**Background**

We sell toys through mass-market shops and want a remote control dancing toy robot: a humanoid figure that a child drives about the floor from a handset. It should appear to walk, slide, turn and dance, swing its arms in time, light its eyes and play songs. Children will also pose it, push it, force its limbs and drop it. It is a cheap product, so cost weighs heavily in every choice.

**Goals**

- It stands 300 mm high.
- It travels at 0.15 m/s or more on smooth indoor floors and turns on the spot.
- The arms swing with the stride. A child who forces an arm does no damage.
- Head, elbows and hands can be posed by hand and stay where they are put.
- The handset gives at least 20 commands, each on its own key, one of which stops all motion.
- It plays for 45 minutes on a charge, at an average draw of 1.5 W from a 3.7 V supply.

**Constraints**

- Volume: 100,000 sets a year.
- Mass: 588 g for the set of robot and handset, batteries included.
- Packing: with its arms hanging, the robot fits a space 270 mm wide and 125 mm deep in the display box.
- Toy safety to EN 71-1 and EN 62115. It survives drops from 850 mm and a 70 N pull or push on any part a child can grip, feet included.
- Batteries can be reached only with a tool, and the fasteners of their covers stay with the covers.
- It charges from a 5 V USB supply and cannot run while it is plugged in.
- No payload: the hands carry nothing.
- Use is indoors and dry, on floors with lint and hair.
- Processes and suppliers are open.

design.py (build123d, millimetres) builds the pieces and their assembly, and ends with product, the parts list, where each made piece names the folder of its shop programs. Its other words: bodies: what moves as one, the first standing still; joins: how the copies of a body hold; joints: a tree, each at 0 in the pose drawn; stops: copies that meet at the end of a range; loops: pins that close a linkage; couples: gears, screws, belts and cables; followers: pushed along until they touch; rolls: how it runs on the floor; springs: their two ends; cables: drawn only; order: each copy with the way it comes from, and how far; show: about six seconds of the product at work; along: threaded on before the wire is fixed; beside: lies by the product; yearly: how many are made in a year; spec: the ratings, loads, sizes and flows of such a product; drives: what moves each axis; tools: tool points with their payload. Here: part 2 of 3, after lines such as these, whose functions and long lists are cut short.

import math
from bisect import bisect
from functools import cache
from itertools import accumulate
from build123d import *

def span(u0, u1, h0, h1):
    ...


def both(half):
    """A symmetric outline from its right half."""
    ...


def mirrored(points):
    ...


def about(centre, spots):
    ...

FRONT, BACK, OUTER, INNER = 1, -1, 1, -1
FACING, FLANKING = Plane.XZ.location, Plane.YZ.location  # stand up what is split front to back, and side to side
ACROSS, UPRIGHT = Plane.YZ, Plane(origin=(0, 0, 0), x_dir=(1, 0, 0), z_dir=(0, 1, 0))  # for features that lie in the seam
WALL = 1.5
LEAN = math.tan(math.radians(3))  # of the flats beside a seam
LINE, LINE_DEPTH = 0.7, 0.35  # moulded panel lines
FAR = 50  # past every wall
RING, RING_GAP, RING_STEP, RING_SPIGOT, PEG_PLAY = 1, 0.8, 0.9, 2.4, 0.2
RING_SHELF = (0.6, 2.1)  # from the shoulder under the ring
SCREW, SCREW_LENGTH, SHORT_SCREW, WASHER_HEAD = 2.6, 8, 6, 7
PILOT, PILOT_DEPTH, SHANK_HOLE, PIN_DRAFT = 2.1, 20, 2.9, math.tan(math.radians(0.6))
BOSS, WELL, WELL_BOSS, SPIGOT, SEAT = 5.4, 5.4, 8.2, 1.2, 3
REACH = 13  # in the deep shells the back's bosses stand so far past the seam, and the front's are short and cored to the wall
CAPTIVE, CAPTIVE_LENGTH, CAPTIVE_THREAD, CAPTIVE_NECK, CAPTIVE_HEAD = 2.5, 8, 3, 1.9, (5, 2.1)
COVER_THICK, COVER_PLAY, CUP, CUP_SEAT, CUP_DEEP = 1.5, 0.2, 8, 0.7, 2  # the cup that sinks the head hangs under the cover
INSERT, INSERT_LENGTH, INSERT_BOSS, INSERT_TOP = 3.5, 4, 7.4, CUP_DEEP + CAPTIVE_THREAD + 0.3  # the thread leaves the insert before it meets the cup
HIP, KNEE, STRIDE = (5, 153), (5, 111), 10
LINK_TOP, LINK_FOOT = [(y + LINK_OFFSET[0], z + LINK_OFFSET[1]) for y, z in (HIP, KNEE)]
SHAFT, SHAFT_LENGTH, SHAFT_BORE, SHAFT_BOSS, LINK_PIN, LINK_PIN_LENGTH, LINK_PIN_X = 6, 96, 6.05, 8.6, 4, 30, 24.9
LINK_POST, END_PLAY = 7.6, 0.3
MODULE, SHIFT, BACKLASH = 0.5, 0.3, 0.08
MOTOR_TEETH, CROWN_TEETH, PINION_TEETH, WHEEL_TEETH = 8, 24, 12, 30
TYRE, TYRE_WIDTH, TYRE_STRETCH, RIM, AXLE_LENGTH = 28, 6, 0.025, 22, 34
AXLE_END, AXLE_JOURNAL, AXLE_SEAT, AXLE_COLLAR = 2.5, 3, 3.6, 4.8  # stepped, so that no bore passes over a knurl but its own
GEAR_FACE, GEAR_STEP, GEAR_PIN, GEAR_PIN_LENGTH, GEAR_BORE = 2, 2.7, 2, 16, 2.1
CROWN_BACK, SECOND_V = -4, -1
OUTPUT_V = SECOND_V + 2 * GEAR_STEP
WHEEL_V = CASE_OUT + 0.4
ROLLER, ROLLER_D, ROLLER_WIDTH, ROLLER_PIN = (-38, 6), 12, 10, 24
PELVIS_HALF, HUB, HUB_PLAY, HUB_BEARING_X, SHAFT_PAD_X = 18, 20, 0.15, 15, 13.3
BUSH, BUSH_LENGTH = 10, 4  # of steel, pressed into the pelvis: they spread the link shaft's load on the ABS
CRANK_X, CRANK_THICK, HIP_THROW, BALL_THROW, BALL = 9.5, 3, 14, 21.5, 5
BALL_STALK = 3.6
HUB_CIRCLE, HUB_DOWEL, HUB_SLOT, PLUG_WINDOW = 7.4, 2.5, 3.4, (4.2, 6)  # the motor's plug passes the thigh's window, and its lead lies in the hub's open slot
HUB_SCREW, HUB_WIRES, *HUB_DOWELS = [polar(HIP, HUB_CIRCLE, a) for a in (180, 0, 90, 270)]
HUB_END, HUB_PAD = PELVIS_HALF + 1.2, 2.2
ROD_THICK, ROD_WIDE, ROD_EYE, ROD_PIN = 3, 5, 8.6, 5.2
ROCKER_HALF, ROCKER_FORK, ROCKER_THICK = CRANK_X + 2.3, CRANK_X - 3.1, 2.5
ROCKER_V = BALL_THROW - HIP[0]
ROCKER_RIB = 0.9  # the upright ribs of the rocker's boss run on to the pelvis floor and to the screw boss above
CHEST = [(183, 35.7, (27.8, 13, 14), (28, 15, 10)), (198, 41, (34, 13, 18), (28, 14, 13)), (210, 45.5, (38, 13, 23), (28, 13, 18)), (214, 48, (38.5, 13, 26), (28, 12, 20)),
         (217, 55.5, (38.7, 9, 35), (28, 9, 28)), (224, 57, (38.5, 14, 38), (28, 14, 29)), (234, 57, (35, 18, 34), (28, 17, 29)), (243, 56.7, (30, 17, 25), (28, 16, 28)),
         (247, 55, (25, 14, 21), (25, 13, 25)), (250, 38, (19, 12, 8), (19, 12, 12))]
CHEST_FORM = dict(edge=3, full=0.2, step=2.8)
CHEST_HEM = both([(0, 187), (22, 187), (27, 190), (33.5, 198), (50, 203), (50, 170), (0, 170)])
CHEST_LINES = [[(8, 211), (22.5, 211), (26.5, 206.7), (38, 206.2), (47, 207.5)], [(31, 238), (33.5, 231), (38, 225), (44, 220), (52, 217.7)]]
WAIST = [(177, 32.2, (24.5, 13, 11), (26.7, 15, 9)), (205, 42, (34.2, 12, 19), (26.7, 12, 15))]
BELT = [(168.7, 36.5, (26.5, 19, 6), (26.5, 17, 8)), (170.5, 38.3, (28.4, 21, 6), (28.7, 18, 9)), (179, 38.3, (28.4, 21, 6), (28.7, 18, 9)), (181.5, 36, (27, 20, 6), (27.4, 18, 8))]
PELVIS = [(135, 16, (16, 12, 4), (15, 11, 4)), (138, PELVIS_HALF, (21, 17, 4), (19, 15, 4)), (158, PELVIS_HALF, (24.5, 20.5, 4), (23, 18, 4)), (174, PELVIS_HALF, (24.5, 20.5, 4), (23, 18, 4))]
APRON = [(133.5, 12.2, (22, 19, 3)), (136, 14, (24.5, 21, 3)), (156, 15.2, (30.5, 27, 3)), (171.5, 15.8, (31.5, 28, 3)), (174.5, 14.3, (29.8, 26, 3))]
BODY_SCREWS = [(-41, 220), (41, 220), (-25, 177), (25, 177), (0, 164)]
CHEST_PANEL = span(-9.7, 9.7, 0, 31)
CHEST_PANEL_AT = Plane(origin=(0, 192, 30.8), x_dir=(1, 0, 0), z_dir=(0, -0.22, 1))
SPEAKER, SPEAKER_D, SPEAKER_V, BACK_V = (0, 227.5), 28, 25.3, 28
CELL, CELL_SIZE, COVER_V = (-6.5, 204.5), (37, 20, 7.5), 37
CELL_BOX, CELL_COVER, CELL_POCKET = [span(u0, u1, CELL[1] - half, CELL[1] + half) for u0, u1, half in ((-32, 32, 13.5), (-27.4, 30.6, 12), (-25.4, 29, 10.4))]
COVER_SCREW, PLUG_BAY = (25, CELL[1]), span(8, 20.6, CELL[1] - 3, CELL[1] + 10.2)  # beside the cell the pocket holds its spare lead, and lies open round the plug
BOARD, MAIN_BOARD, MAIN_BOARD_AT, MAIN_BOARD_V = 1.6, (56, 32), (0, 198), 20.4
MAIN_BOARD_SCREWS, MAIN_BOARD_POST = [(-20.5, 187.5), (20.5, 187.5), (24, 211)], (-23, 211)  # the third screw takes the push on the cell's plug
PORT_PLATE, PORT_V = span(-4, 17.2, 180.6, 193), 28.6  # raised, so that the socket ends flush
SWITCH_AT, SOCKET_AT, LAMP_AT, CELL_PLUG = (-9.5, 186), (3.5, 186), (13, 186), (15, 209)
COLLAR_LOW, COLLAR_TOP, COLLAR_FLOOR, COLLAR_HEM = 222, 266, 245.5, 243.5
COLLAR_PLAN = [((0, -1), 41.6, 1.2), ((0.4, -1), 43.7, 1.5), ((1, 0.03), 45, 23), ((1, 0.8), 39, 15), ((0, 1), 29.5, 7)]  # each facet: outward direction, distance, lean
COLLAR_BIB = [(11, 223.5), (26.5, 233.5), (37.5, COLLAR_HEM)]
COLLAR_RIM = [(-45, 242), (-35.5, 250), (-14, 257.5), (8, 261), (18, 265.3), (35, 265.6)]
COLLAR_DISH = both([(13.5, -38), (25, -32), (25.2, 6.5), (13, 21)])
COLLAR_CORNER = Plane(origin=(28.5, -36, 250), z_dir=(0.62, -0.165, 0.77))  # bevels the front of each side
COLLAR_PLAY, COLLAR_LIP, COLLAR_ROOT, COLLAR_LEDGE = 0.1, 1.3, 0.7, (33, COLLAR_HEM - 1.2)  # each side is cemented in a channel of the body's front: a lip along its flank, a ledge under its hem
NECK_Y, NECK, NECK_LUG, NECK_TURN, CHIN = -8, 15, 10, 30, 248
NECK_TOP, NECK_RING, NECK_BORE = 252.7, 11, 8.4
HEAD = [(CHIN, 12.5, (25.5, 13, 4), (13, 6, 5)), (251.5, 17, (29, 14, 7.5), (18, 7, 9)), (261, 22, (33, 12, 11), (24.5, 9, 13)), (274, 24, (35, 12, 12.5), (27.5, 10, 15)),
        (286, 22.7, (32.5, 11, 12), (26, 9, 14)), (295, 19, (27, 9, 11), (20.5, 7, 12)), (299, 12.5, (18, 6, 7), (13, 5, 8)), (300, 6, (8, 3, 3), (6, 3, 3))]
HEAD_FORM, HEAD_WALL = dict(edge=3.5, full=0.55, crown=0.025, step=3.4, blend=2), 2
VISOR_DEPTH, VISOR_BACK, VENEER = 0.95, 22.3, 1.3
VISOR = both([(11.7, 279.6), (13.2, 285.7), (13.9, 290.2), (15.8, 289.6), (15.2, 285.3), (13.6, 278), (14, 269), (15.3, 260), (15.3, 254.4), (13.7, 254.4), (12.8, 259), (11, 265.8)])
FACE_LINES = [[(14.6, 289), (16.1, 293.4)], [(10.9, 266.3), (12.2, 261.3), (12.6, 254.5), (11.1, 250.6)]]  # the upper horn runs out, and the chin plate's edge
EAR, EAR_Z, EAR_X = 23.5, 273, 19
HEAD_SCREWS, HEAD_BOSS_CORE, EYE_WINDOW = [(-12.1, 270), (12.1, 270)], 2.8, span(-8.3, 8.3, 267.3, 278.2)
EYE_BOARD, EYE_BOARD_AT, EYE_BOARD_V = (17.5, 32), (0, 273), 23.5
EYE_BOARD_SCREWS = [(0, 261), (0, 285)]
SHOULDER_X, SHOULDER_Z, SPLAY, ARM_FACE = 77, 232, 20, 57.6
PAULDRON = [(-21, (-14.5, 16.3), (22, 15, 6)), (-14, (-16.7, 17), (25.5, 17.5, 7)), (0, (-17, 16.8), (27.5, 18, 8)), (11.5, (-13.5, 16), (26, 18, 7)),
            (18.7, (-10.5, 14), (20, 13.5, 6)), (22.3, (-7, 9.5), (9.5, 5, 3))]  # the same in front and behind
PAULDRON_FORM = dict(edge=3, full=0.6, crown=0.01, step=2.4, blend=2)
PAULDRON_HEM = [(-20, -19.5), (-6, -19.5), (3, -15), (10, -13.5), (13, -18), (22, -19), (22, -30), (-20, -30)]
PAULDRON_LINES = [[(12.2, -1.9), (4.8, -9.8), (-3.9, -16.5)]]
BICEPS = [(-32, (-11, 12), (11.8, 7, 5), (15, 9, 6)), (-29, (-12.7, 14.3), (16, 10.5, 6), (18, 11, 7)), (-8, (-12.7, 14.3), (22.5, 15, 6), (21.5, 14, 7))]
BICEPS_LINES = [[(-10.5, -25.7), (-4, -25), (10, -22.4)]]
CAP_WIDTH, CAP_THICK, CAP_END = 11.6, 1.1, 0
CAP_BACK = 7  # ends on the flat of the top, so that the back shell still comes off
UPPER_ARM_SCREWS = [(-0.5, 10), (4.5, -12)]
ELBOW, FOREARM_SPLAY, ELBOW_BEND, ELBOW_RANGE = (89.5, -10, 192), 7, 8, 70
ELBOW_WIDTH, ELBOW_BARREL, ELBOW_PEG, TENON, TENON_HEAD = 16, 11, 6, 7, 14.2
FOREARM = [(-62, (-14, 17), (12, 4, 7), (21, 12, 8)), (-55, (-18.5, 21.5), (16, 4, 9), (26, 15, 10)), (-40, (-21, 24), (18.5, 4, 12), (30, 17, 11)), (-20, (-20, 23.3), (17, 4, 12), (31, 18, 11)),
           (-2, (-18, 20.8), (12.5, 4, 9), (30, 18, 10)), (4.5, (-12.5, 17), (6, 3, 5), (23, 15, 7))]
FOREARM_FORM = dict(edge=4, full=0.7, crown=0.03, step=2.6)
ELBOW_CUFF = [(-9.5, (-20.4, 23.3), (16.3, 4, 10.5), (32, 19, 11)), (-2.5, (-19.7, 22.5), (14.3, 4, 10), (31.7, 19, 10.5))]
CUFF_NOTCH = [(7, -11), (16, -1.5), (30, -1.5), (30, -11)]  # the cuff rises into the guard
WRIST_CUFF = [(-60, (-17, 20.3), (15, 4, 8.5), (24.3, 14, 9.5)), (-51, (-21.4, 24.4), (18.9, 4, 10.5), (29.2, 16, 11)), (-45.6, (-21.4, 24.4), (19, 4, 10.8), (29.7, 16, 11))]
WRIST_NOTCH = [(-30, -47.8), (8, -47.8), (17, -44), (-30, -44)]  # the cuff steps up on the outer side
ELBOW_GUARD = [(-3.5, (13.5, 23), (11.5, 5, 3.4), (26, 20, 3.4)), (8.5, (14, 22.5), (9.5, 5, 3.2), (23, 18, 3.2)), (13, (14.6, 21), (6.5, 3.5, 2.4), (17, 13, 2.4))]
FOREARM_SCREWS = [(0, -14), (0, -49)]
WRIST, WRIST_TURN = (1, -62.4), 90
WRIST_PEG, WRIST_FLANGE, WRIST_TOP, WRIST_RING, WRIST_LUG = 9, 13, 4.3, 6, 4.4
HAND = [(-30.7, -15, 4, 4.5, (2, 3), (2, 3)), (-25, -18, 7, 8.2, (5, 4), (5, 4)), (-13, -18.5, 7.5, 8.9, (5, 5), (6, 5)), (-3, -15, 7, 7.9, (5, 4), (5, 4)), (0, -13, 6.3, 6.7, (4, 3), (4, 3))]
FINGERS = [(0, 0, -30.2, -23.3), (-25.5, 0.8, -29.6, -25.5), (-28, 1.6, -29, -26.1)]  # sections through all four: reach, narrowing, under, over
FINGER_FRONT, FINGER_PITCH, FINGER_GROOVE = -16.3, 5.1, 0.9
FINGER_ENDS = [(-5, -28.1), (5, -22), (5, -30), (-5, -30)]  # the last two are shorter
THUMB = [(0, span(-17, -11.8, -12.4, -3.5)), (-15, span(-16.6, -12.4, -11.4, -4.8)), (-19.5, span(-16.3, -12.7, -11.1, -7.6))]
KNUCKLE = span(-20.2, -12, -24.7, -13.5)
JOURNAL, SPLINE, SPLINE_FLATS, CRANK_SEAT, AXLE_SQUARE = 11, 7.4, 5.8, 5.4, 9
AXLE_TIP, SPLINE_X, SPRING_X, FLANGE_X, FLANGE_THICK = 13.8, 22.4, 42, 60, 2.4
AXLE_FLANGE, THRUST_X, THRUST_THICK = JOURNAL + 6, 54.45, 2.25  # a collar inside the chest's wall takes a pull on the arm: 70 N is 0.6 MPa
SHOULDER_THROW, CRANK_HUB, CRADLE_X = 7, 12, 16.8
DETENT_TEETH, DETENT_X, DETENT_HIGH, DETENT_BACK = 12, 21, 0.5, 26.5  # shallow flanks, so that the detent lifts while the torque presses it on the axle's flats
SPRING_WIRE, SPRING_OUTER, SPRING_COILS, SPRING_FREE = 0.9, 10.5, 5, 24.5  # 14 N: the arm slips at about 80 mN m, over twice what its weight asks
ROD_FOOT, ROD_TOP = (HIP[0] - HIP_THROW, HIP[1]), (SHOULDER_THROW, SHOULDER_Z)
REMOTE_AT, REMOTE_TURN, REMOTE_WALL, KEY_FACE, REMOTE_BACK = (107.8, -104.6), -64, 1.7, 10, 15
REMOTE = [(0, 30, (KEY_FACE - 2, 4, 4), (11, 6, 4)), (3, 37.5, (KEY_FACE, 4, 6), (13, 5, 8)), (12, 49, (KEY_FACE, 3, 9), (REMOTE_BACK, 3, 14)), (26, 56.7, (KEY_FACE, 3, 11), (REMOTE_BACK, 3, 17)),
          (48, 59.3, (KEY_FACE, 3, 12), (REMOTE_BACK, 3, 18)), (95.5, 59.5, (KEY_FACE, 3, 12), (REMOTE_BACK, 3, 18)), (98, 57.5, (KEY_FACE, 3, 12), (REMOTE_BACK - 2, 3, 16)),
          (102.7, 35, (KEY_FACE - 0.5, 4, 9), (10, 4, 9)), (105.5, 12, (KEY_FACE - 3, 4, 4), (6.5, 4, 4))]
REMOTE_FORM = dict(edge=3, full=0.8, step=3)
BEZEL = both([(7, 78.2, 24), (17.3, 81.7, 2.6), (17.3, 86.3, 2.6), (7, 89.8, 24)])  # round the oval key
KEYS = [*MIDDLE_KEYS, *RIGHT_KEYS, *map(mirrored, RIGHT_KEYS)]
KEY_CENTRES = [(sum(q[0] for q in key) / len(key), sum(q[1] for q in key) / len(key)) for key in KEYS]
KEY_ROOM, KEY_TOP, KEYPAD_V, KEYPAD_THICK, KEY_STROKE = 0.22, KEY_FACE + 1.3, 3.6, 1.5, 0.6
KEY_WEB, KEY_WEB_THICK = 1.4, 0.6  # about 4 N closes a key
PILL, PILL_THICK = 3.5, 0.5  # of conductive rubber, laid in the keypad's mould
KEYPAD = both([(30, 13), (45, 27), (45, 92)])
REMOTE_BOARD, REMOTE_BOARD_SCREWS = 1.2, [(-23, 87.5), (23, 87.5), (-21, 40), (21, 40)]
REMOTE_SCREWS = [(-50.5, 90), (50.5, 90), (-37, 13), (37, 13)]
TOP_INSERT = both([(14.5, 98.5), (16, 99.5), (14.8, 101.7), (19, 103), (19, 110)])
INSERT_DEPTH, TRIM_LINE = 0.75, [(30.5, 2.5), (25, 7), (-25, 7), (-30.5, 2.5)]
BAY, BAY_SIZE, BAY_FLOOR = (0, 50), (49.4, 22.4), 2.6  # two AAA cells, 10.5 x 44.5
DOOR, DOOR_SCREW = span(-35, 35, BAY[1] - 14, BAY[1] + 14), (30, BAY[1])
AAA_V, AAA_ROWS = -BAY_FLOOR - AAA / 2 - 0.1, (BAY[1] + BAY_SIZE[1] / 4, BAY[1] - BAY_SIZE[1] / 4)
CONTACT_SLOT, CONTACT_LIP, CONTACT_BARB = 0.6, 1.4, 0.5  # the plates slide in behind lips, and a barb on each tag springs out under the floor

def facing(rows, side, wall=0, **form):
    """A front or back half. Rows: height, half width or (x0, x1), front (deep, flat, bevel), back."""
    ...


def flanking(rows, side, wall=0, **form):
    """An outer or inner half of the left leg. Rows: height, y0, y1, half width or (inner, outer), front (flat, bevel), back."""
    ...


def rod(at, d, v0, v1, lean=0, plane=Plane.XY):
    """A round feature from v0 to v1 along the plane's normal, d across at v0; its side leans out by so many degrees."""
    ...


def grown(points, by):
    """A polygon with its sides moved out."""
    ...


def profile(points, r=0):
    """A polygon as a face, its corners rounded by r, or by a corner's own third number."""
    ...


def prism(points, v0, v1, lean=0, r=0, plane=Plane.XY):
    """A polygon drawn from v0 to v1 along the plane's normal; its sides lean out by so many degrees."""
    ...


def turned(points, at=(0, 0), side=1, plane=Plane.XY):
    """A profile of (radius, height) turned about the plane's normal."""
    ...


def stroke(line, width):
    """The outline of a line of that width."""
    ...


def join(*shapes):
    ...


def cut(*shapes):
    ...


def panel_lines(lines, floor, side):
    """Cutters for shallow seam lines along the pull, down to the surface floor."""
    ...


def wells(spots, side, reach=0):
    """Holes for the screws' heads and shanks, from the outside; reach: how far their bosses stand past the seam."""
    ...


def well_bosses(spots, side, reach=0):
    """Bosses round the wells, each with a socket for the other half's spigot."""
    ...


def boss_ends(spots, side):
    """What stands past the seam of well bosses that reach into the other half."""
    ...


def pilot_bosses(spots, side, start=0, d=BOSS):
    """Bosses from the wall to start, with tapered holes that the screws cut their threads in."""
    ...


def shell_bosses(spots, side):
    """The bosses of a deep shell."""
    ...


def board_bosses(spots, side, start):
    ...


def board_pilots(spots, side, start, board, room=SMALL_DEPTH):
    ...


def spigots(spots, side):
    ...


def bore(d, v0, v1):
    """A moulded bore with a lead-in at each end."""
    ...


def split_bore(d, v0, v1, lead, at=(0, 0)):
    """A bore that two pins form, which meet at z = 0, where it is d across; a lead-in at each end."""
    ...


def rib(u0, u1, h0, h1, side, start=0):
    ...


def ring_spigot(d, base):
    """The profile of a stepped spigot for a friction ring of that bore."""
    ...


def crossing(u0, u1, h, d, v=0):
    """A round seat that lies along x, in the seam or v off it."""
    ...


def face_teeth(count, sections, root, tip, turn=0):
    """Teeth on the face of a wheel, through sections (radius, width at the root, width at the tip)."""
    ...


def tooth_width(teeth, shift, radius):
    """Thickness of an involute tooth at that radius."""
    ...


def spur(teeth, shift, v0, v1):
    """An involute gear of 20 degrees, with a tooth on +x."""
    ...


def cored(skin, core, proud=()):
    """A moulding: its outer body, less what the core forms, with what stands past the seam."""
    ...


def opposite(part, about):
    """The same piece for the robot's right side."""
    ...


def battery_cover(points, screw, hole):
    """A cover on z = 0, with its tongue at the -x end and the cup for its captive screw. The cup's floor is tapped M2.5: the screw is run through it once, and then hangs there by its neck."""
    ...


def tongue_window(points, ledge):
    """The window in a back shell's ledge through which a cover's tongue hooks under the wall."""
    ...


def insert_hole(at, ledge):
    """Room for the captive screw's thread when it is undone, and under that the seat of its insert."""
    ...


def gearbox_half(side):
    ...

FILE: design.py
def make_gearbox_lid():
    return cored(*gearbox_half(INNER))


def make_motor_pinion():
    with BuildPart() as pinion:
        add(spur(MOTOR_TEETH, 0.45, 0, 4.2))
        cut(rod((0, 0), GEAR_PIN - 0.05, 0, 4.2))
    return pinion.part


def make_crown_gear():
    """Its teeth follow the motor pinion, whose axis lies 4 above its back."""
    ratio, top = CROWN_TEETH / MOTOR_TEETH, SECOND_V + GEAR_FACE + 0.2 - CROWN_BACK
    root, tip, sections = 1.15, 2.2, []
    for r in (6, 6.45, 6.9):
        rolling = r / ratio
        slope = math.tan(math.acos(MODULE * CROWN_TEETH / 2 * math.cos(math.radians(20)) / r))
        width = lambda v: 2 * math.pi * r / CROWN_TEETH - tooth_width(MOTOR_TEETH, 0.45, rolling) - 2 * BACKLASH + 2 * slope * (-CROWN_BACK - rolling - v)
        sections.append((r, min(width(root), 1.35), max(width(tip), 0.2)))
    with BuildPart() as gear:
        add(rod((0, 0), 14.4, 0, root))
        join(*face_teeth(CROWN_TEETH, sections, root, tip), spur(PINION_TEETH, SHIFT, root, top))
        cut(bore(GEAR_BORE, 0, top))
    return gear.part


def make_compound_gear():
    top = GEAR_STEP + GEAR_FACE + 0.2
    with BuildPart() as gear:
        add(spur(WHEEL_TEETH, -SHIFT, 0, GEAR_FACE))
        join(spur(PINION_TEETH, SHIFT, GEAR_FACE, top), rod((0, 0), 4.2, 0, -2))
        cut(bore(GEAR_BORE, -2, top))
    return gear.part


def make_output_gear():
    with BuildPart() as gear:
        add(spur(WHEEL_TEETH, -SHIFT, 0, GEAR_FACE))
        join(rod((0, 0), AXLE_SEAT + 3, GEAR_FACE, GEAR_FACE + 1))
        cut(bore(AXLE_SEAT - 0.05, 0, GEAR_FACE + 1))
    return gear.part


def axle_profile():
    """As (radius, height): the gear is pressed up to the collar, and each wheel up to its cone."""
    end, journal, seat, collar, half = AXLE_END / 2, AXLE_JOURNAL / 2, AXLE_SEAT / 2, AXLE_COLLAR / 2, AXLE_LENGTH / 2
    tip = [(journal, WHEEL_V - 0.1), (end, WHEEL_V + 0.35), (end, half - 0.3), (end - 0.3, half), (0, half)]
    middle = [(journal, OUTPUT_V - 1), (collar, OUTPUT_V - 1), (collar, OUTPUT_V), (seat, OUTPUT_V), (seat, OUTPUT_V + GEAR_FACE + 0.5), (journal, OUTPUT_V + GEAR_FACE + 1)]
    return [*((r, -v) for r, v in tip[::-1]), *middle, *tip]


def make_wheel_axle():
    with BuildPart() as axle:
        add(turned(axle_profile()))  # knurled under the gear and both wheels
    return axle.part


def make_wheel():
    hub, rim, wide = 3.2, RIM / 2, TYRE_WIDTH + 1.4
    with BuildPart() as wheel:
        add(turned([(0, 0), (hub, 0), (hub, 0.3), (rim + 1, 0.3), (rim + 1, 1.4), (rim + 0.03, 1.4), (rim - 0.03, wide), (rim - 1.4, wide), (rim - 1.55, 1.9), (hub, 1.9), (hub - 0.1, wide), (0, wide)]))
        cut(bore(AXLE_END - 0.03, 0, wide))
    return wheel.part


def make_tyre():
    seat = RIM / 2 * (1 - TYRE_STRETCH)
    with BuildPart() as tyre:
        add(turned([(seat, 0), (TYRE / 2, 0, 1), (TYRE / 2, TYRE_WIDTH, 1), (seat, TYRE_WIDTH)]))
    return tyre.part


def make_toe_roller():
    r, half = ROLLER_D / 2, ROLLER_WIDTH / 2
    right = [(1.1, 0), (1.15, half), (2.4, half), (2.5, 0.8), (r - 1.6, 0.8), (r - 1.5, half - 0.3), (r - 0.3, half - 0.3), (r, 0)]
    with BuildPart() as roller:
        add(turned([*right, *((x, -v) for x, v in right[::-1] if v)]))
    return roller.part


# ---------------------------------------------------------------- stride linkage
def crank_pin(at, v):
    """A pin for a rod's eye, from the crank's face at v toward the robot's middle."""
    return rod(at, ROD_PIN, v, v - ROD_THICK - 0.4, -0.6)


def pin_pilot(at, v):
    return rod(at, PILOT, v - ROD_THICK - 0.4, v + CRANK_THICK + 1, -0.6)


def make_hip_crank():
    half, collar, end = CRANK_THICK / 2, HUB_BEARING_X - 0.4 - CRANK_X, HUB_END - CRANK_X
    screw, *dowels = about(HIP, [HUB_SCREW, *HUB_DOWELS])
    with BuildPart() as crank:
        add(turned([(0, -half), (HUB / 2 + 1.5, -half), (HUB / 2 + 1.5, 0), (HUB / 2 + 1.45, collar), (HUB / 2, collar), (HUB / 2 - 0.04, end - 0.4), (HUB / 2 - 0.4, end), (0, end)]))
        join(prism([(-9, -5), (-HIP_THROW - 3.6, -3.4, 2), (-HIP_THROW - 3.6, 3.4, 2), (-9, 5)], -half, half), crank_pin((-HIP_THROW, 0), -half))
        join(prism(span(-BALL_THROW, -HIP_THROW - 3, -BALL_STALK / 2, BALL_STALK / 2), -half, half), Pos(-BALL_THROW, 0, 0) * Solid.make_sphere(BALL / 2))
        join(*[turned([(0, end), (HUB_DOWEL / 2, end), (HUB_DOWEL / 2, end + 1.5), (HUB_DOWEL / 2 - 0.4, end + 2), (0, end + 2)], at) for at in dowels])
        cut(split_bore(SHAFT_BORE, -half, end, 0.6), rod(screw, PILOT, end, -half, -0.6), pin_pilot((-HIP_THROW, 0), -half))
        cut(*[prism(span(SHAFT_BOSS / 2 + 0.5, HUB, -HUB_SLOT / 2, HUB_SLOT / 2), 0, v, 0.8, 1) for v in (end, -half)])
        for way in (1, -1):  # pockets between the spokes
            for u0, u1, h0 in ((1.4, 7.6, 3.3), (-1.4, -7.9, 2.6)):
                corners = [(u0, 4.5), (math.copysign(math.sqrt(4.8 ** 2 - h0 ** 2), u0), h0), (u1, h0), (u1 * 0.72, 6.6), (u0, 8.5)]
                cut(prism([(u, way * h) for u, h in corners], end, 0.5, -0.8, 0.6))
    return crank.part


def make_rocker():
    slot = BALL / 2 + 0.1
    arm = [(0, -5.6), (ROCKER_FORK, -slot - 3.4), (ROCKER_HALF, -slot - 2, 1), (ROCKER_HALF, -slot), (ROCKER_FORK, -slot, 1.5),
           (ROCKER_FORK, slot, 1.5), (ROCKER_HALF, slot), (ROCKER_HALF, slot + 2, 1), (ROCKER_FORK, slot + 3.4), (0, 5.6)]
    with BuildPart() as rocker:
        add(prism(both(arm), -ROCKER_THICK / 2, ROCKER_THICK / 2))
        cut(bore(BOSS + 0.2, -ROCKER_THICK / 2, ROCKER_THICK / 2))
    return rocker.part


def make_arm_rod():
    length = math.dist(ROD_FOOT, ROD_TOP)
    with BuildPart() as link:
        with BuildSketch():
            Rectangle(length, ROD_WIDE, align=(Align.MIN, Align.CENTER))
            with Locations((0, 0), (length, 0)):
                Circle(ROD_EYE / 2)
                Circle(ROD_PIN / 2 + 0.08, mode=Mode.SUBTRACT)
        extrude(amount=ROD_THICK / 2 - 0.05, both=True)
    return link.part


def detent_teeth(root, tip, turn):
    pitch = lambda r: 2 * r * math.tan(math.pi / DETENT_TEETH)
    return face_teeth(DETENT_TEETH, [(r, 0.86 * pitch(r), 0.12 * pitch(r)) for r in (4, CRANK_HUB / 2 - 0.25)], root, tip, turn)


def make_shoulder_crank():
    face, hub = CRANK_X - CRANK_THICK / 2, CRANK_HUB / 2
    with BuildPart() as crank:
        add(turned([(WASHER_HEAD / 2 + 0.35, face), (hub + 1.5, face), (hub + 1.4, CRADLE_X - 0.5), (hub + 0.05, CRADLE_X - 0.5), (hub, DETENT_X), (CRANK_SEAT / 2 + 0.16, DETENT_X),
                    (CRANK_SEAT / 2 + 0.08, AXLE_TIP), (WASHER_HEAD / 2 + 0.3, AXLE_TIP)]))
        join(rod((SHOULDER_THROW + 0.4, 0), 6.2, face, CRADLE_X - 1.6, -1), crank_pin((SHOULDER_THROW, 0), face), *detent_teeth(DETENT_X, DETENT_X + DETENT_HIGH, 0))
        cut(rod((SHOULDER_THROW, 0), PILOT, face - ROD_THICK - 0.4, CRADLE_X - 2.8, -0.6))
    return crank.part


def spline_outline(d, flats, v0, v1):
    with BuildPart() as spline:
        add(rod((0, 0), d, v0, v1, -0.55))
        add(prism(span(-d, d, -flats / 2, flats / 2), v0, v1, -0.55), mode=Mode.INTERSECT)
    return spline.part


def make_detent():
    face = DETENT_X + DETENT_HIGH + 0.05
    with BuildPart() as detent:
        add(rod((0, 0), CRANK_HUB + 0.2, DETENT_BACK, face, -1))
        join(*detent_teeth(face, face - DETENT_HIGH, 180 / DETENT_TEETH))
        cut(spline_outline(SPLINE, SPLINE_FLATS, DETENT_BACK, face))
    return detent.part


def make_shoulder_axle():
    back, end, collar = FLANGE_X + FLANGE_THICK, FLANGE_X + FLANGE_THICK + 4, THRUST_X - END_PLAY
    with BuildPart() as axle:
        add(rod((0, 0), AXLE_FLANGE, FLANGE_X, back))
        join(turned([(0, collar), (AXLE_FLANGE / 2, collar), (AXLE_FLANGE / 2 - 0.03, collar - THRUST_THICK + 0.5), (AXLE_FLANGE / 2 - 0.5, collar - THRUST_THICK), (0, collar - THRUST_THICK)]))
        join(prism(span(-AXLE_SQUARE / 2, AXLE_SQUARE / 2, -AXLE_SQUARE / 2, AXLE_SQUARE / 2), back, end, -0.6, 0.8), rod((0, 0), JOURNAL, FLANGE_X, SPRING_X, -0.55))
        join(spline_outline(SPLINE + 0.1, SPLINE_FLATS + 0.1, SPRING_X, SPLINE_X), rod((0, 0), CRANK_SEAT + 0.1, SPLINE_X, AXLE_TIP, -0.55))
        cut(rod((0, 0), 6.2, end, SPRING_X + 2, -0.6), rod((0, 0), 3, SPRING_X + 2, SPLINE_X + 2, -0.6), rod((0, 0), PILOT, AXLE_TIP, SPLINE_X, -0.6))
    return axle.part


def make_detent_spring():
    with BuildPart() as spring:
        add(rod((0, 0), SPRING_OUTER, 0, SPRING_X - DETENT_BACK))
        cut(rod((0, 0), SPRING_OUTER - 2 * SPRING_WIRE, 0, SPRING_X - DETENT_BACK))
    return spring.part


# ---------------------------------------------------------------- body
def collar_facets(wall):
    """The collar's faceted block, less a wall."""
    def plan(z):
        lines = [(Vector(*way).normalized(), far - wall / math.cos(math.radians(lean)) - (z - COLLAR_LOW) * math.tan(math.radians(lean))) for way, far, lean in COLLAR_PLAN]
        return both([(round((h * m.Y - g * n.Y) / n.cross(m).Z, 6), (g * n.X - h * m.X) / n.cross(m).Z) for (n, h), (m, g) in zip(lines, lines[1:])])

    return Solid.make_loft([Wire.make_polygon([(*q, z) for q in plan(z)]) for z in (COLLAR_LOW, COLLAR_TOP)], ruled=True)


def collar_hem(rise=0):
    """What lies under the collar's lower edge: a V in front, level behind."""
    bib = [*((x, z + rise) for x, z in COLLAR_BIB), (FAR + 5, COLLAR_HEM + rise)]
    return [prism(both([(FAR + 5, 205), *bib[::-1]]), 20, FAR + 10, -0.7, plane=Plane.XZ), prism([(-25, 205), (-23, COLLAR_HEM + rise + 0.1), (FAR, COLLAR_HEM + rise + 1), (FAR, 205)], -FAR, FAR, plane=Plane.YZ)]


def collar_block(wall):
    """The collar's outside; with a wall, its inside, or with less than none, its seat in the body: a dovetail that opens to the front."""
    with BuildPart() as block:
        add(collar_facets(wall))
        cut(prism([*((y, z - 1.2 * wall) for y, z in COLLAR_RIM), (35, 270), (-45, 270)], -FAR, FAR, plane=Plane.YZ))
        cut(*collar_hem(-1 if wall > 0 else wall))
        if wall >= 0:
            corner = prism(span(-FAR, FAR, -FAR, FAR), -wall, FAR / 2, plane=COLLAR_CORNER)
            cut(corner, corner.mirror(Plane.YZ))
    return block.part


@cache
def collar_form():
    lug = CHIN + HEAD_WALL + 0.2
    with BuildPart() as skin:
        add(collar_block(0))
        cut(prism(COLLAR_DISH, COLLAR_FLOOR, 270, 3, 3))
        join(turned([(0, COLLAR_FLOOR), (18, COLLAR_FLOOR), (13, CHIN - 1.2), (NECK / 2 + 1.3, CHIN - 1.2), (NECK / 2 + 1.2, CHIN - 0.3), (NECK / 2, CHIN - 0.3), (NECK / 2, lug), (NECK / 2 - 0.05, NECK_TOP),
                     *ring_spigot(NECK_RING, NECK_TOP)], (0, NECK_Y)))
        join(prism(span(-NECK_LUG + 0.5, NECK_LUG - 0.5, NECK_Y - 3, NECK_Y + 3), COLLAR_FLOOR, lug + 2, -0.6))  # lugs that keep the head on
    with BuildPart() as core:
        add(collar_block(WALL))
        cut(prism(grown(COLLAR_DISH, WALL), COLLAR_FLOOR - 1.5, 270, 1, 3))
        join(rod((0, NECK_Y), NECK_BORE + 0.4, COLLAR_FLOOR - 3, NECK_TOP + RING_SPIGOT + 0.5, -1))
        for way in (1, -1):  # windows through which the undersides of the lugs are moulded
            join(prism(span(way * (NECK / 2 - 0.7), way * (NECK_LUG + 0.3), NECK_Y - 3.5, NECK_Y + 3.5), COLLAR_FLOOR - 3, lug, -0.6))
    return skin.part, core.part, []


def make_collar():
    return cored(*collar_form())


def collar_channels():
    """The two blocks of the body's front that the collar's seat is sunk into."""
    flanks, (x, z) = FACING.inverse() * collar_facets(-COLLAR_PLAY - COLLAR_LIP), COLLAR_LEDGE
    return [flanks.intersect(rib(way * x, way * FAR, z, COLLAR_TOP - 1, FRONT)).solid() for way in (1, -1)]


def seam_seat(x0, x1, h, d, side):
    """Half a round seat that lies along x in the seam, its mouth widened as a lead-in."""
    r = d / 2
    return crossing(x0, x1, h, d).fuse(prism([(h - r - 0.5, 0), (h + r + 0.5, 0), (h + r - 0.3, side * 1.4), (h - r + 0.3, side * 1.4)], x0, x1, plane=ACROSS))


def shaft_pins():
    """The side cores that form the closed seats of the link shaft's bushes, each with a lead-in outside"""
    r, wall = BUSH / 2 - 0.02, PELVIS_HALF + LINK_TOP[0] * LEAN
    return [turned([(0, SHAFT_PAD_X - 1), (r, SHAFT_PAD_X - 1), (r, wall - 0.3), (r + 0.3, wall + 0.1), (r + 0.3, 2 * FAR), (0, 2 * FAR)], (LINK_TOP[1], -LINK_TOP[0]), way, ACROSS) for way in (1, -1)]


@cache
def body_half(side):
    small, collar_seat = dict(edge=2, step=1.6), FACING.inverse() * collar_block(-COLLAR_PLAY)
    floor, cell_end, hub, shoulder = BACK_V + 0.1, CELL[0] + CELL_SIZE[0] / 2, (HUB + HUB_PLAY) / 2, ROCKER_V + ROCKER_THICK / 2 + 0.1
    with BuildPart() as skin:
        add(facing(CHEST, side, **CHEST_FORM))
        cut(prism(CHEST_HEM, 0, side * FAR, 1.5))
        if side == FRONT:
            cut(*panel_lines([*CHEST_LINES, *map(mirrored, CHEST_LINES)], facing(CHEST, side, LINE_DEPTH, **CHEST_FORM), side))
        join(facing(WAIST, side, edge=3, full=0.2, step=7))
        join(facing(BELT, side, full=0.3, **small))
        join(facing(PELVIS, side, edge=2, step=2.6))
        if side == FRONT:
            join(facing(APRON, side, edge=1.5, step=2))
            cut(prism(grown(CHEST_PANEL, 0.2), 0, 9, 14, 2.5, plane=CHEST_PANEL_AT))
            cut(collar_seat, *shaft_pins())
        else:
            join(prism(CELL_BOX, -COVER_V - COVER_THICK, -14, 1.5, 4), prism(PORT_PLATE, -20, -PORT_V, -1.5, 2))
            cut(prism(grown(CELL_COVER, COVER_PLAY), -COVER_V, -FAR, 2, 3), prism(CELL_POCKET, -floor, -FAR, 3, 1))
            join(rod(COVER_SCREW, INSERT_BOSS, CUP_DEEP - COVER_V, -floor, 1), prism(span(COVER_SCREW[0], CELL_BOX[1][0] - 1, CELL[1] - 1.6, CELL[1] + 1.6), CUP_DEEP - COVER_V, -floor, 1))
            join(prism(span(cell_end + 0.4, cell_end + 1.6, CELL[1] - 11, CELL[1] - 5), -floor - 4, -floor, 1))  # stops the cell short of the plug
            cut(insert_hole(COVER_SCREW, COVER_V), *wells(BODY_SCREWS, side, REACH))
    with BuildPart() as core:
        add(facing(CHEST, side, WALL, **CHEST_FORM))
        if side == FRONT:
            cut(*collar_channels())
            fillet(core.edges(Select.NEW).filter_by(GeomType.LINE, reverse=True), COLLAR_ROOT)
        cut(prism(grown(CHEST_HEM, WALL), 0, side * FAR, 1.5))
        join(facing(WAIST, side, WALL, ends=(0, 0), edge=3, full=0.2, step=7))
        join(facing(BELT, side, WALL, full=0.3, **small))
        join(facing(PELVIS, side, WALL, edge=2, step=2.6))
        if side == FRONT:
            join(facing(APRON[1:], side, WALL, ends=(-0.2, WALL), edge=1.5, step=2))
            cut(prism(grown(CHEST_PANEL, 1.5), -1.4, 9, 16, 2, plane=CHEST_PANEL_AT))
        if side == BACK:
            join(collar_seat)
        cut(*[rib(way * CRADLE_X, way * (CRADLE_X + 1.2), 216, 241, side) for way in (1, -1)])
        cut(*[rib(way * THRUST_X, way * FLANGE_X, SHOULDER_Z - 10, SHOULDER_Z + 10, side) for way in (1, -1)])  # pads for the shoulder axles' collars
        for x0, x1, d in ((CRADLE_X - 2, CRADLE_X + 3, CRANK_HUB + 0.3), (THRUST_X - 2, FLANGE_X, JOURNAL + 0.15)):
            join(*[seam_seat(way * x0, way * x1, SHOULDER_Z, d, side) for way in (1, -1)])
        cut(*[rib(way * HUB_BEARING_X, way * PELVIS_HALF, HIP[1] - hub - 2, HIP[1] + hub + 2, side) for way in (1, -1) if side == BACK])  # pads that carry the hip cranks
        if side == FRONT:
            cut(*[rib(way * SHAFT_PAD_X, way * PELVIS_HALF, PELVIS[0][0], LINK_TOP[1] + 9, side, 4.4).cut(crossing(-FAR, FAR, HIP[1], HUB + 4.4, -HIP[0])).solid() for way in (1, -1)])  # pads that carry the link shaft's bushes, clear of the hip cranks
            join(crossing(-FAR / 2, FAR / 2, HIP[1], 2 * hub, -HIP[0]))
            cut(*shell_bosses(BODY_SCREWS, side), *pilot_bosses([(0, HIP[1])], side, ROCKER_V - ROCKER_THICK / 2 - 0.3))
            root, tip = BOSS / 2 - 0.5, BOSS / 2 + 1.8
            ends = (tip, BODY_SCREWS[-1][1] - root - HIP[1], tip, HIP[1] - PELVIS[0][0])
            cut(*[Pos(0, HIP[1]) * Rot(0, 0, 90 * k) * rib(root, end, -ROCKER_RIB / 2, ROCKER_RIB / 2, side, shoulder) for k, end in enumerate(ends)])  # the rocker lies on these
        else:
            r = SPEAKER_D / 2
            join(crossing(-FAR / 2, FAR / 2, HIP[1], 2 * hub, -HIP[0]), prism(span(-FAR / 2, FAR / 2, HIP[1] - hub - 0.5, HIP[1] + hub + 0.5), 0, -HIP[0], -5.5))
            join(prism(grown(PORT_PLATE, -WALL - 0.1), -20, WALL + 0.3 - PORT_V, -1.5, 1))
            join(prism(grown(CELL_BOX, -WALL + 0.1), WALL - 0.1 - floor, -12, 1, 2.5))
            join(prism(span(CELL_BOX[0][0] + WALL, CELL_POCKET[0][0] - 2, *(h for _, h in CELL_POCKET[1:3])), WALL - COVER_V, -25, 1, 1), tongue_window(CELL_COVER, COVER_V))
            join(prism(PLUG_BAY, -23, -floor - 0.2, r=1))
            cut(*shell_bosses(BODY_SCREWS, side), *board_bosses(MAIN_BOARD_SCREWS, side, MAIN_BOARD_V), rod(COVER_SCREW, INSERT_BOSS - 1.4, INSERT_TOP + INSERT_LENGTH + 2.2 - COVER_V, -floor, 1))
            join(*board_pilots(MAIN_BOARD_SCREWS, side, MAIN_BOARD_V, BOARD))
            cut(turned([(r - 2, FAR), (r - 2, SPEAKER_V), (r + 0.15, SPEAKER_V), (r + 0.25, SPEAKER_V - 2.5), (r + 1.4, SPEAKER_V - 2.5), (r + 1.7, FAR)], SPEAKER, side))
            cut(rod(MAIN_BOARD_POST, 3, -MAIN_BOARD_V, -floor, 1))
            join(*[prism(span(-w, w, SPEAKER[1] + h - 1, SPEAKER[1] + h + 1), -SPEAKER_V, -FAR, r=0.9) for w, h in ((8.5, -6), (10.5, -2), (10.5, 2), (8.5, 6), (5, 9.5))])
            for (u, h), (wide, high) in ((SWITCH_AT, (5.4, 2.8)), (SOCKET_AT, (9, 4.6))):
                join(prism(span(u - wide / 2, u + wide / 2, h - high / 2, h + high / 2), -23, -BACK_V - 1.2, r=1))
            join(rod(LAMP_AT, 4.4, -23, -BACK_V - 1.2))
    return skin.part, core.part, boss_ends(BODY_SCREWS, side) if side == BACK else []


def make_body_front():
    return cored(*body_half(FRONT))


def make_body_back():
    return cored(*body_half(BACK))


def make_chest_panel():
    with BuildPart() as panel:
        add(prism(CHEST_PANEL, 0, 2, -1, 2.5))
        join(prism(grown(CHEST_PANEL, -0.04), 2, 4, -42, 2.5))
        cut(prism(grown(CHEST_PANEL, -2.4), 0, 2.2, -10, 1))
    return panel.part


def make_cell_cover(hole=CAPTIVE):
    return battery_cover(about(CELL, CELL_COVER), *about(CELL, [COVER_SCREW]), hole)

# ---------------------------------------------------------------- head
@cache
def head_half(side):
    with BuildPart() as skin:
        add(facing(HEAD, side, **HEAD_FORM))
        if side == FRONT:
            cut(*panel_lines([*FACE_LINES, *map(mirrored, FACE_LINES)], facing(HEAD, side, LINE_DEPTH, **HEAD_FORM), side))
            cut(recess(HEAD, HEAD_FORM, VISOR, VISOR_DEPTH, VISOR_BACK - 0.05))
            cut(*[rod(at, HEAD_BOSS_CORE, PILOT_DEPTH + 1.3, FAR, 0.8) for at in HEAD_SCREWS])  # the bosses are cored from behind the visor too
        else:
            cut(*wells(HEAD_SCREWS, side))
    floor, stop = CHIN + HEAD_WALL, 5.7
    clear = (3 + stop * math.sin(math.radians(NECK_TURN))) / math.cos(math.radians(NECK_TURN))
    with BuildPart() as core:
        add(facing(HEAD, side, HEAD_WALL, **HEAD_FORM))
        join(crossing(-30, 30, EAR_Z, EAR + 0.1))
        cut(*[rib(way * (EAR_X - 1.4), way * (EAR_X - 0.15), EAR_Z + 2, EAR_Z + 5, side) for way in (1, -1)])  # the ear discs sit on these
        if side == FRONT:
            cut(*[rib(way * (stop - 1.6), way * stop, floor - 1, NECK_TOP + RING_SHELF[0] + 0.5, side, clear) for way in (1, -1)])  # the neck's lugs stop on these
            cut(*pilot_bosses(HEAD_SCREWS, side), *board_bosses(EYE_BOARD_SCREWS, side, EYE_BOARD_V))
            join(prism(EYE_WINDOW, 20, FAR, r=1.5), *board_pilots(EYE_BOARD_SCREWS, side, EYE_BOARD_V, BOARD, 2.9))  # cored to the wall
        else:
            cut(*well_bosses(HEAD_SCREWS, side))
        cut(rib(-9.5, 9.5, *(NECK_TOP + h for h in RING_SHELF), side))  # its bore squeezes the friction ring
        join(rod((0, 0), NECK + PEG_PLAY, CHIN - 1, floor + 2, plane=UPRIGHT), rod((0, 0), NECK_RING + 2 * RING_GAP, floor, NECK_TOP + 4, plane=UPRIGHT))
    return skin.part, core.part, spigots(HEAD_SCREWS, side) if side == FRONT else []


def make_head_front():
    return cored(*head_half(FRONT))


def make_head_back():
    return cored(*head_half(BACK))


def veneer(rows, form, points, depth, start, end):
    """A plate that lies in a recess of that depth in a front half: its outer body, and the body that its back follows."""
    with BuildPart() as face:
        add(facing(rows, FRONT, depth - VENEER - 0.05, **form))
        add(prism(grown(points, 0.1), start, end, -0.7), mode=Mode.INTERSECT)
    return face.part, facing(rows, FRONT, depth - 0.05, **form)


def recess(rows, form, points, depth, start):
    return prism(grown(points, 0.15), start, FAR, 0.7).cut(facing(rows, FRONT, depth, **form))


@cache
def visor_form():
    return veneer(HEAD, HEAD_FORM, VISOR, VISOR_DEPTH, VISOR_BACK, 37)


def make_visor():
    return cored(*visor_form())


def make_ear_disc():
    r = EAR / 2
    with BuildPart() as ear:
        add(turned([(r - 1.4, 0), (r - 0.3, 0), (r, 0.3), (r - 0.05, 3.6, 0.8), (r / 2, 4.9, 20), (0, 5.1), (0, 3.5), (r / 2, 3.3), (r - 1.55, 2.3)]))
    return ear.part


# ---------------------------------------------------------------- arms
SPLAYED = Rot(0, 0, SPLAY)
UPPER_ARM_AT = Pos(SHOULDER_X, 0, SHOULDER_Z) * FACING
ELBOW_AT = Pos(*ELBOW) * Rot(0, -FOREARM_SPLAY, 0) * FACING
FOREARM_AT = ELBOW_AT * Rot(-ELBOW_BEND, 0, 0)
HAND_AT = FOREARM_AT * Pos(*WRIST) * Rot(0, 90, 0)
TENON_SEAT = UPPER_ARM_AT.inverse() * ELBOW_AT


def pauldron(side, wall=0):
    return SPLAYED * facing(PAULDRON, side, wall, **PAULDRON_FORM)


def elbow_profile():
    """The elbow link from the side, as (height, forward) from the elbow's axis."""
    back = ELBOW[1]
    return [(-ELBOW_BARREL / 2, ELBOW_BARREL / 2, 5), (4.6, ELBOW_BARREL / 2, 4.5), (6.8, back + TENON), (TENON_HEAD, back + TENON), (TENON_HEAD, back + TENON + 2), (TENON_HEAD + 3.6, back + TENON + 2),
            (TENON_HEAD + 3.6, back - TENON - 2), (TENON_HEAD, back - TENON - 2), (TENON_HEAD, back - TENON), (7, back - TENON, 2), (-ELBOW_BARREL / 2, -4, 4)]


@cache
def upper_arm_half(side):
    face, flange, back, journal = ARM_FACE - SHOULDER_X, FLANGE_X - SHOULDER_X, FLANGE_X + FLANGE_THICK - SHOULDER_X, JOURNAL / 2 + 0.03
    half, biceps = ELBOW_WIDTH / 2, dict(edge=3, full=0.6, step=2)
    seat = TENON_SEAT * Pos(0, 0, ELBOW[1])
    with BuildPart() as skin:
        add(pauldron(side))
        if side == FRONT:
            cut(*[SPLAYED * line for line in panel_lines(PAULDRON_LINES, facing(PAULDRON, side, LINE_DEPTH, **PAULDRON_FORM), side)])
        cut(SPLAYED * prism(PAULDRON_HEM, 0, side * FAR, 2))
        join(SPLAYED * facing(BICEPS, side, **biceps))
        cut(*[SPLAYED * line for line in panel_lines(BICEPS_LINES, facing(BICEPS, side, LINE_DEPTH, **biceps), side)])
        join(turned([(0, face - 0.1), (12, face + 0.1), (12, face + 9), (0, face + 9)], plane=ACROSS).intersect(prism(span(-FAR, 0, -FAR, FAR), 0, side * FAR)).solid())  # hub that runs against the shoulder
        if side == BACK:
            cut(*wells(UPPER_ARM_SCREWS, side, REACH))
    with BuildPart() as core:
        add(pauldron(side, WALL))
        cut(SPLAYED * prism(grown(PAULDRON_HEM, WALL), 0, side * FAR, 2))
        join(SPLAYED * facing(BICEPS, side, WALL, ends=(WALL, 0), **biceps))
        cut(rib(-FAR, back + 1.5, -20, 22, side))
        join(turned([(0, face - 1), (journal, face - 1), (journal, flange - 0.14), (journal + 3.6, flange - 0.08), (journal + 3.6, back + 0.08), (0, back + 0.22)], plane=ACROSS))  # seat of the axle's flange
        join(prism(span(flange + 1, flange + 7, -AXLE_SQUARE / 2 - 0.08, AXLE_SQUARE / 2 + 0.08), 0, side * (AXLE_SQUARE / 2 + 0.03), -0.6))
        cut(*[seat * rib(way * 5 - 0.6, way * 5 + 0.6, 8, TENON_HEAD + 6, side) for way in (1, -1)])  # ribs that grip the elbow link's head
        join(seat * prism(span(-half - 0.2, half + 0.2, 4, TENON_HEAD + 1), 0, side * (TENON + 0.05), -0.6), seat * prism(span(-half - 0.2, half + 0.2, TENON_HEAD - 0.15, TENON_HEAD + 3.75), 0, side * (TENON + 2.1), -0.6))
        cut(*shell_bosses(UPPER_ARM_SCREWS, side))
    return skin.part, core.part, boss_ends(UPPER_ARM_SCREWS, side) if side == BACK else []


def make_left_upper_arm_front():
    return cored(*upper_arm_half(FRONT))


def make_left_upper_arm_back():
    return cored(*upper_arm_half(BACK))


def make_right_upper_arm_front():
    return opposite(make_left_upper_arm_front(), Plane.YZ)


def make_right_upper_arm_back():
    return opposite(make_left_upper_arm_back(), Plane.YZ)


@cache
def cap_form():
    """A strap over the top of the shoulder, which hides the seam; it is drawn standing on its front end."""
    stand = Rot(90, 0, 0)
    with BuildPart() as strap:
        join(*[stand * facing(PAULDRON, side, -CAP_THICK, **PAULDRON_FORM) for side in (FRONT, BACK)])
        add(prism(span(0.5 - CAP_WIDTH / 2, 0.5 + CAP_WIDTH / 2, -FAR, CAP_BACK), CAP_END, FAR, -0.7), mode=Mode.INTERSECT)
    with BuildPart() as under:
        join(*[stand * facing(PAULDRON, side, -0.04, **PAULDRON_FORM) for side in (FRONT, BACK)])
    return strap.part, under.part


def make_left_shoulder_cap():
    return cored(*cap_form())


def make_right_shoulder_cap():
    return opposite(make_left_shoulder_cap(), Plane.YZ)


def make_elbow_link():
    half = ELBOW_WIDTH / 2
    front, back = ELBOW[1] + TENON - 1.6, ELBOW[1] - TENON + 1.6
    pocket = [(4.1, -0.4), (5.4, front), (TENON_HEAD + 2.2, front), (TENON_HEAD + 2.2, back), (7.6, back), (-3.6, -3.6), (1.3, -3.2)]
    with BuildPart() as link:
        for side in (1, -1):
            join(prism(elbow_profile(), 0, side * half, -0.6))
            join(turned([(0, half), (ELBOW_PEG / 2, half), (ELBOW_PEG / 2, half + 2.6), (ELBOW_PEG / 2 - 0.4, half + 3), (0, half + 3)], side=side))
            cut(prism(pocket, side * 0.8, side * half, 1, 0.7), rod((0, 0), 3.4, side * 0.8, side * (half + 3), 0.8))
    return link.part


@cache
def forearm_half(side):
    half, cuff, guard = ELBOW_WIDTH / 2 + RING_GAP, dict(edge=4, full=0.7, crown=0.03, step=2), dict(edge=1.5, full=0.5, step=3)
    shelf = [WRIST[1] + WRIST_TOP + h for h in RING_SHELF]
    with BuildPart() as skin:
        add(facing(ELBOW_CUFF, side, **cuff))
        join(facing(WRIST_CUFF, side, **cuff))
        cut(*[prism(notch, 0, side * FAR, 1.5) for notch in (CUFF_NOTCH, WRIST_NOTCH)])
        join(facing(FOREARM, side, **FOREARM_FORM))
        join(facing(ELBOW_GUARD, side, **guard))
        if side == BACK:
            cut(*wells(FOREARM_SCREWS, side))
    with BuildPart() as core:
        add(facing(FOREARM, side, WALL, **FOREARM_FORM))
        join(facing(ELBOW_GUARD, side, WALL, **guard))
        cut(*[rib(way * half, way * (half + 1.8), -6.5, 6, side) for way in (1, -1)])
        join(prism(span(-half - 0.02, half + 0.02, -2, 9), 0, side * (9 if side == FRONT else 14.4), -0.6), crossing(-half - 3, half + 3, 0, ELBOW_PEG + PEG_PLAY))
        join(rod((WRIST[0], 0), WRIST_PEG + PEG_PLAY, WRIST[1] - 1, WRIST[1] + 4, plane=UPRIGHT))
        cut(rib(WRIST[0] - 9.2, WRIST[0] + 9.2, *shelf, side))  # its bore squeezes the wrist's friction ring
        join(rod((WRIST[0], 0), WRIST_RING + 2 * RING_GAP, shelf[0] - 0.6, shelf[1] + 0.6, plane=UPRIGHT))
        if side == FRONT:
            cut(*[rib(WRIST[0] + way * (WRIST_FLANGE / 2 + 0.5), WRIST[0] + way * (WRIST_FLANGE / 2 + 2.1), WRIST[1] + 1, shelf[0] + 0.5, side, WRIST_LUG / 2 + 0.05) for way in (1, -1)])  # stops for the wrist
        cut(*(pilot_bosses(FOREARM_SCREWS, side) if side == FRONT else well_bosses(FOREARM_SCREWS, side)))
    return skin.part, core.part, spigots(FOREARM_SCREWS, side) if side == FRONT else []


def make_left_forearm_front():
    return cored(*forearm_half(FRONT))


def make_left_forearm_back():
    return cored(*forearm_half(BACK))


def make_right_forearm_front():
    return opposite(make_left_forearm_front(), Plane.YZ)


def make_right_forearm_back():
    return opposite(make_left_forearm_back(), Plane.YZ)


def tapered(sections, r, plane=Plane.XY):
    return Solid.make_loft([plane.offset(v) * profile(points, r).outer_wire() for v, points in sections], ruled=True)


def fingers(narrowing, under, over):
    """Four fingers side by side, in section."""
    edge = [(FINGER_FRONT + (k + u) * FINGER_PITCH, dip) for k in range(5) for u, dip in ((0, FINGER_GROOVE), (0.22, 0), (0.78, 0))][:-2]
    edge = [(u + narrowing * ((k < 2) - (k > len(edge) - 3)), dip) for k, (u, dip) in enumerate(edge)]
    return [(u, under + dip) for u, dip in edge] + [(u, over - dip) for u, dip in edge[::-1]]


def hand_slide():
    """The side core that hollows the hand from behind"""
    sections = [(-16.4, both([(3.8, -24), (4.3, -15), (2.6, -9)])), (-13, both([(5.2, -25.5), (6.2, -13), (4.5, -2.6)])), (FAR / 2, both([(5.7, -26), (6.7, -13), (5, -2.1)]))]
    return tapered([(u, [(h, v) for v, h in points]) for u, points in sections], 1.5, ACROSS)


@cache
def make_left_hand():
    with BuildPart() as hand:
        join(*[flanking(HAND, side, edge=2, full=0.4, step=1.8) for side in (OUTER, INNER)])
        join(tapered([(-4.5, grown(KNUCKLE, -0.4)), (0, KNUCKLE), (5.5, grown(KNUCKLE, -0.5))], 2.5))
        join(tapered([(v, fingers(*sizes)) for v, *sizes in FINGERS], 0))
        cut(prism(FINGER_ENDS, 20, 35, plane=Plane.XZ))
        join(tapered(THUMB, 1.5))
        join(turned([(0, -1), (WRIST_PEG / 2, -1), (WRIST_PEG / 2, 2), (WRIST_FLANGE / 2, 2.06), (WRIST_FLANGE / 2, WRIST_TOP - 0.04), *ring_spigot(WRIST_RING, WRIST_TOP)], plane=UPRIGHT))
        join(*[prism(span(0, WRIST_FLANGE / 2 + 2, 2.2, WRIST_TOP - 0.1), 0, side * WRIST_LUG / 2, -0.6) for side in (OUTER, INNER)])  # stop lug
        cut(hand_slide(), *[prism(span(-1.1, 1.1, 0.2, 1.85), side * 0.8, side * 5, 0.6) for side in (OUTER, INNER)])  # the peg is cored too
    return hand.part


def make_right_hand():
    return opposite(make_left_hand(), Plane.XY)


# ---------------------------------------------------------------- remote
@cache
def remote_half(side):
    wide, high = BAY_SIZE[0] / 2, BAY_SIZE[1] / 2
    bay, ledge = span(-wide, wide, BAY[1] - high, BAY[1] + high), REMOTE_BACK - COVER_THICK
    with BuildPart() as skin:
        add(facing(REMOTE, side, **REMOTE_FORM))
        if side == FRONT:
            cut(recess(REMOTE, REMOTE_FORM, TOP_INSERT, INSERT_DEPTH, -1))
            cut(prism(stroke(TRIM_LINE, LINE), KEY_FACE - LINE_DEPTH, FAR))
            join(prism(BEZEL, KEY_FACE - 0.6, KEY_FACE + 0.4))
            cut(*[prism(grown(key, KEY_ROOM), KEY_FACE - 2.3, KEY_TOP, r=1 + KEY_ROOM) for key in KEYS])
        else:
            cut(prism(grown(DOOR, COVER_PLAY), -ledge, -FAR, 2, 3), prism(bay, -BAY_FLOOR, -FAR, 0.6), *wells(REMOTE_SCREWS, side))
            cut(rod(DOOR_SCREW, CUP + 0.4, CUP_DEEP - ledge, -ledge, 3), insert_hole(DOOR_SCREW, ledge))
            lips = [(way, h - CONTACT_LIP, h + CONTACT_LIP) for way, h in ((-1, BAY[1]), *((way, BAY[1] + end * high) for way in (1, -1) for end in (1, -1)))]
            join(*[prism(span(way * (wide - CONTACT_SLOT - 1), way * (wide - CONTACT_SLOT), h0, h1), -BAY_FLOOR, -BAY_FLOOR - 8, -0.5) for way, h0, h1 in lips])
            join(prism(span(-wide - 1, 1 - wide, BAY[1] - 0.4, BAY[1] + 0.4), -BAY_FLOOR, -BAY_FLOOR - 8), prism(span(-18, 18, BAY[1] - 0.7, BAY[1] + 0.7), -BAY_FLOOR, -BAY_FLOOR - 2.5, -2))  # parts the plates, and the cells
    with BuildPart() as core:
        add(facing(REMOTE, side, REMOTE_WALL if side == FRONT else WALL, **REMOTE_FORM))
        join(rod((0, 0), 3.1, 100, 112, plane=UPRIGHT))
        if side == FRONT:
            cut(*pilot_bosses(REMOTE_SCREWS, side), *board_bosses(REMOTE_BOARD_SCREWS, side, KEYPAD_V))
            join(*board_pilots(REMOTE_BOARD_SCREWS, side, KEYPAD_V, REMOTE_BOARD))
            cut(prism(KEYPAD, KEYPAD_V + KEYPAD_THICK, KEY_FACE, 0.6, 2).cut(prism(grown(KEYPAD, -1.1), KEYPAD_V + KEYPAD_THICK, KEY_FACE, -0.6, 2)))  # holds the keypad's rim on the board
        else:
            cut(prism(grown(DOOR, 1.7), -ledge + 1.6, -FAR, 2, 4), prism(grown(bay, 1.5), -BAY_FLOOR + 1.4, -FAR, 0.6, 1), *well_bosses(REMOTE_SCREWS, side))
            cut(rod(DOOR_SCREW, CUP + 3, CUP_DEEP + 1.3 - ledge, -FAR, 1), rod(DOOR_SCREW, INSERT_BOSS, INSERT_TOP + INSERT_LENGTH + 2.2 - ledge, -FAR, 1))
            cut(rib(wide + 1, DOOR_SCREW[0], BAY[1] - 2, BAY[1] + 2, side, ledge - INSERT_TOP - INSERT_LENGTH - 2.2))
            join(tongue_window(DOOR, ledge))
            join(*[prism(span(way * wide, way * (wide - 1.2), h - 1.4, h + 1.4), 0, -BAY_FLOOR - 0.2) for way, h in ((-1, AAA_ROWS[0]), (-1, AAA_ROWS[1]), (1, BAY[1]))])  # the contacts' tags pass here
    return skin.part, core.part, spigots(REMOTE_SCREWS, side) if side == FRONT else []


def make_remote_front():
    return cored(*remote_half(FRONT))


def make_remote_back():
    return cored(*remote_half(BACK))


@cache
def top_insert_form():
    face, under = veneer(REMOTE, REMOTE_FORM, TOP_INSERT, INSERT_DEPTH, -1, 12)
    return face, under.fuse(rod((0, 0), 4.2, 100, 112, plane=UPRIGHT))


def make_remote_insert():
    return cored(*top_insert_form())


def make_remote_door(hole=CAPTIVE):
    return battery_cover(about(BAY, DOOR), *about(BAY, [DOOR_SCREW]), hole)


@cache
def keypad_mat():
    with BuildPart() as pad:
        add(prism(KEYPAD, 0, KEYPAD_THICK, r=2))
        join(*[prism(key, KEYPAD_THICK, KEY_TOP - KEYPAD_V, -1.5, 1) for key in KEYS])
        with BuildSketch():  # pockets, which leave the webs that spring the keys back; they run together where no rib has room
            add([profile(grown(key, KEY_WEB + 0.35), 1.8) for key in KEYS])
            offset(amount=-0.35)
        extrude(amount=KEYPAD_THICK - KEY_WEB_THICK, mode=Mode.SUBTRACT)
        cut(*[rod(at, BOSS - 0.2, 0, KEYPAD_THICK) for at in REMOTE_BOARD_SCREWS])
    return pad.part


def pill_seats():
    return [rod(at, PILL, KEY_STROKE, KEY_STROKE + PILL_THICK) for at in KEY_CENTRES]


def make_keypad():
    with BuildPart() as pad:
        add(keypad_mat())
        cut(*pill_seats())
    return pad.part


# ---------------------------------------------------------------- boards
def bare_board(points, holes, r=1, thick=BOARD):
    with BuildPart() as board:
        add(prism(points, 0, thick, r=r))
        cut(*[rod(at, d, 0, thick) for at, d in holes])
    return board.part


MAIN_OUTLINE = both([(MAIN_BOARD[0] / 2 - 4, -MAIN_BOARD[1] / 2), (MAIN_BOARD[0] / 2, 9 - MAIN_BOARD[1] / 2), (MAIN_BOARD[0] / 2, MAIN_BOARD[1] / 2)])
EYE_OUTLINE = span(-EYE_BOARD[0] / 2, EYE_BOARD[0] / 2, -EYE_BOARD[1] / 2, EYE_BOARD[1] / 2)
SWITCH_PINS = [(-4.1, 1.5), (-2, 0.8), (0, 0.8), (2, 0.8), (4.1, 1.5)]  # along the switch: place, hole
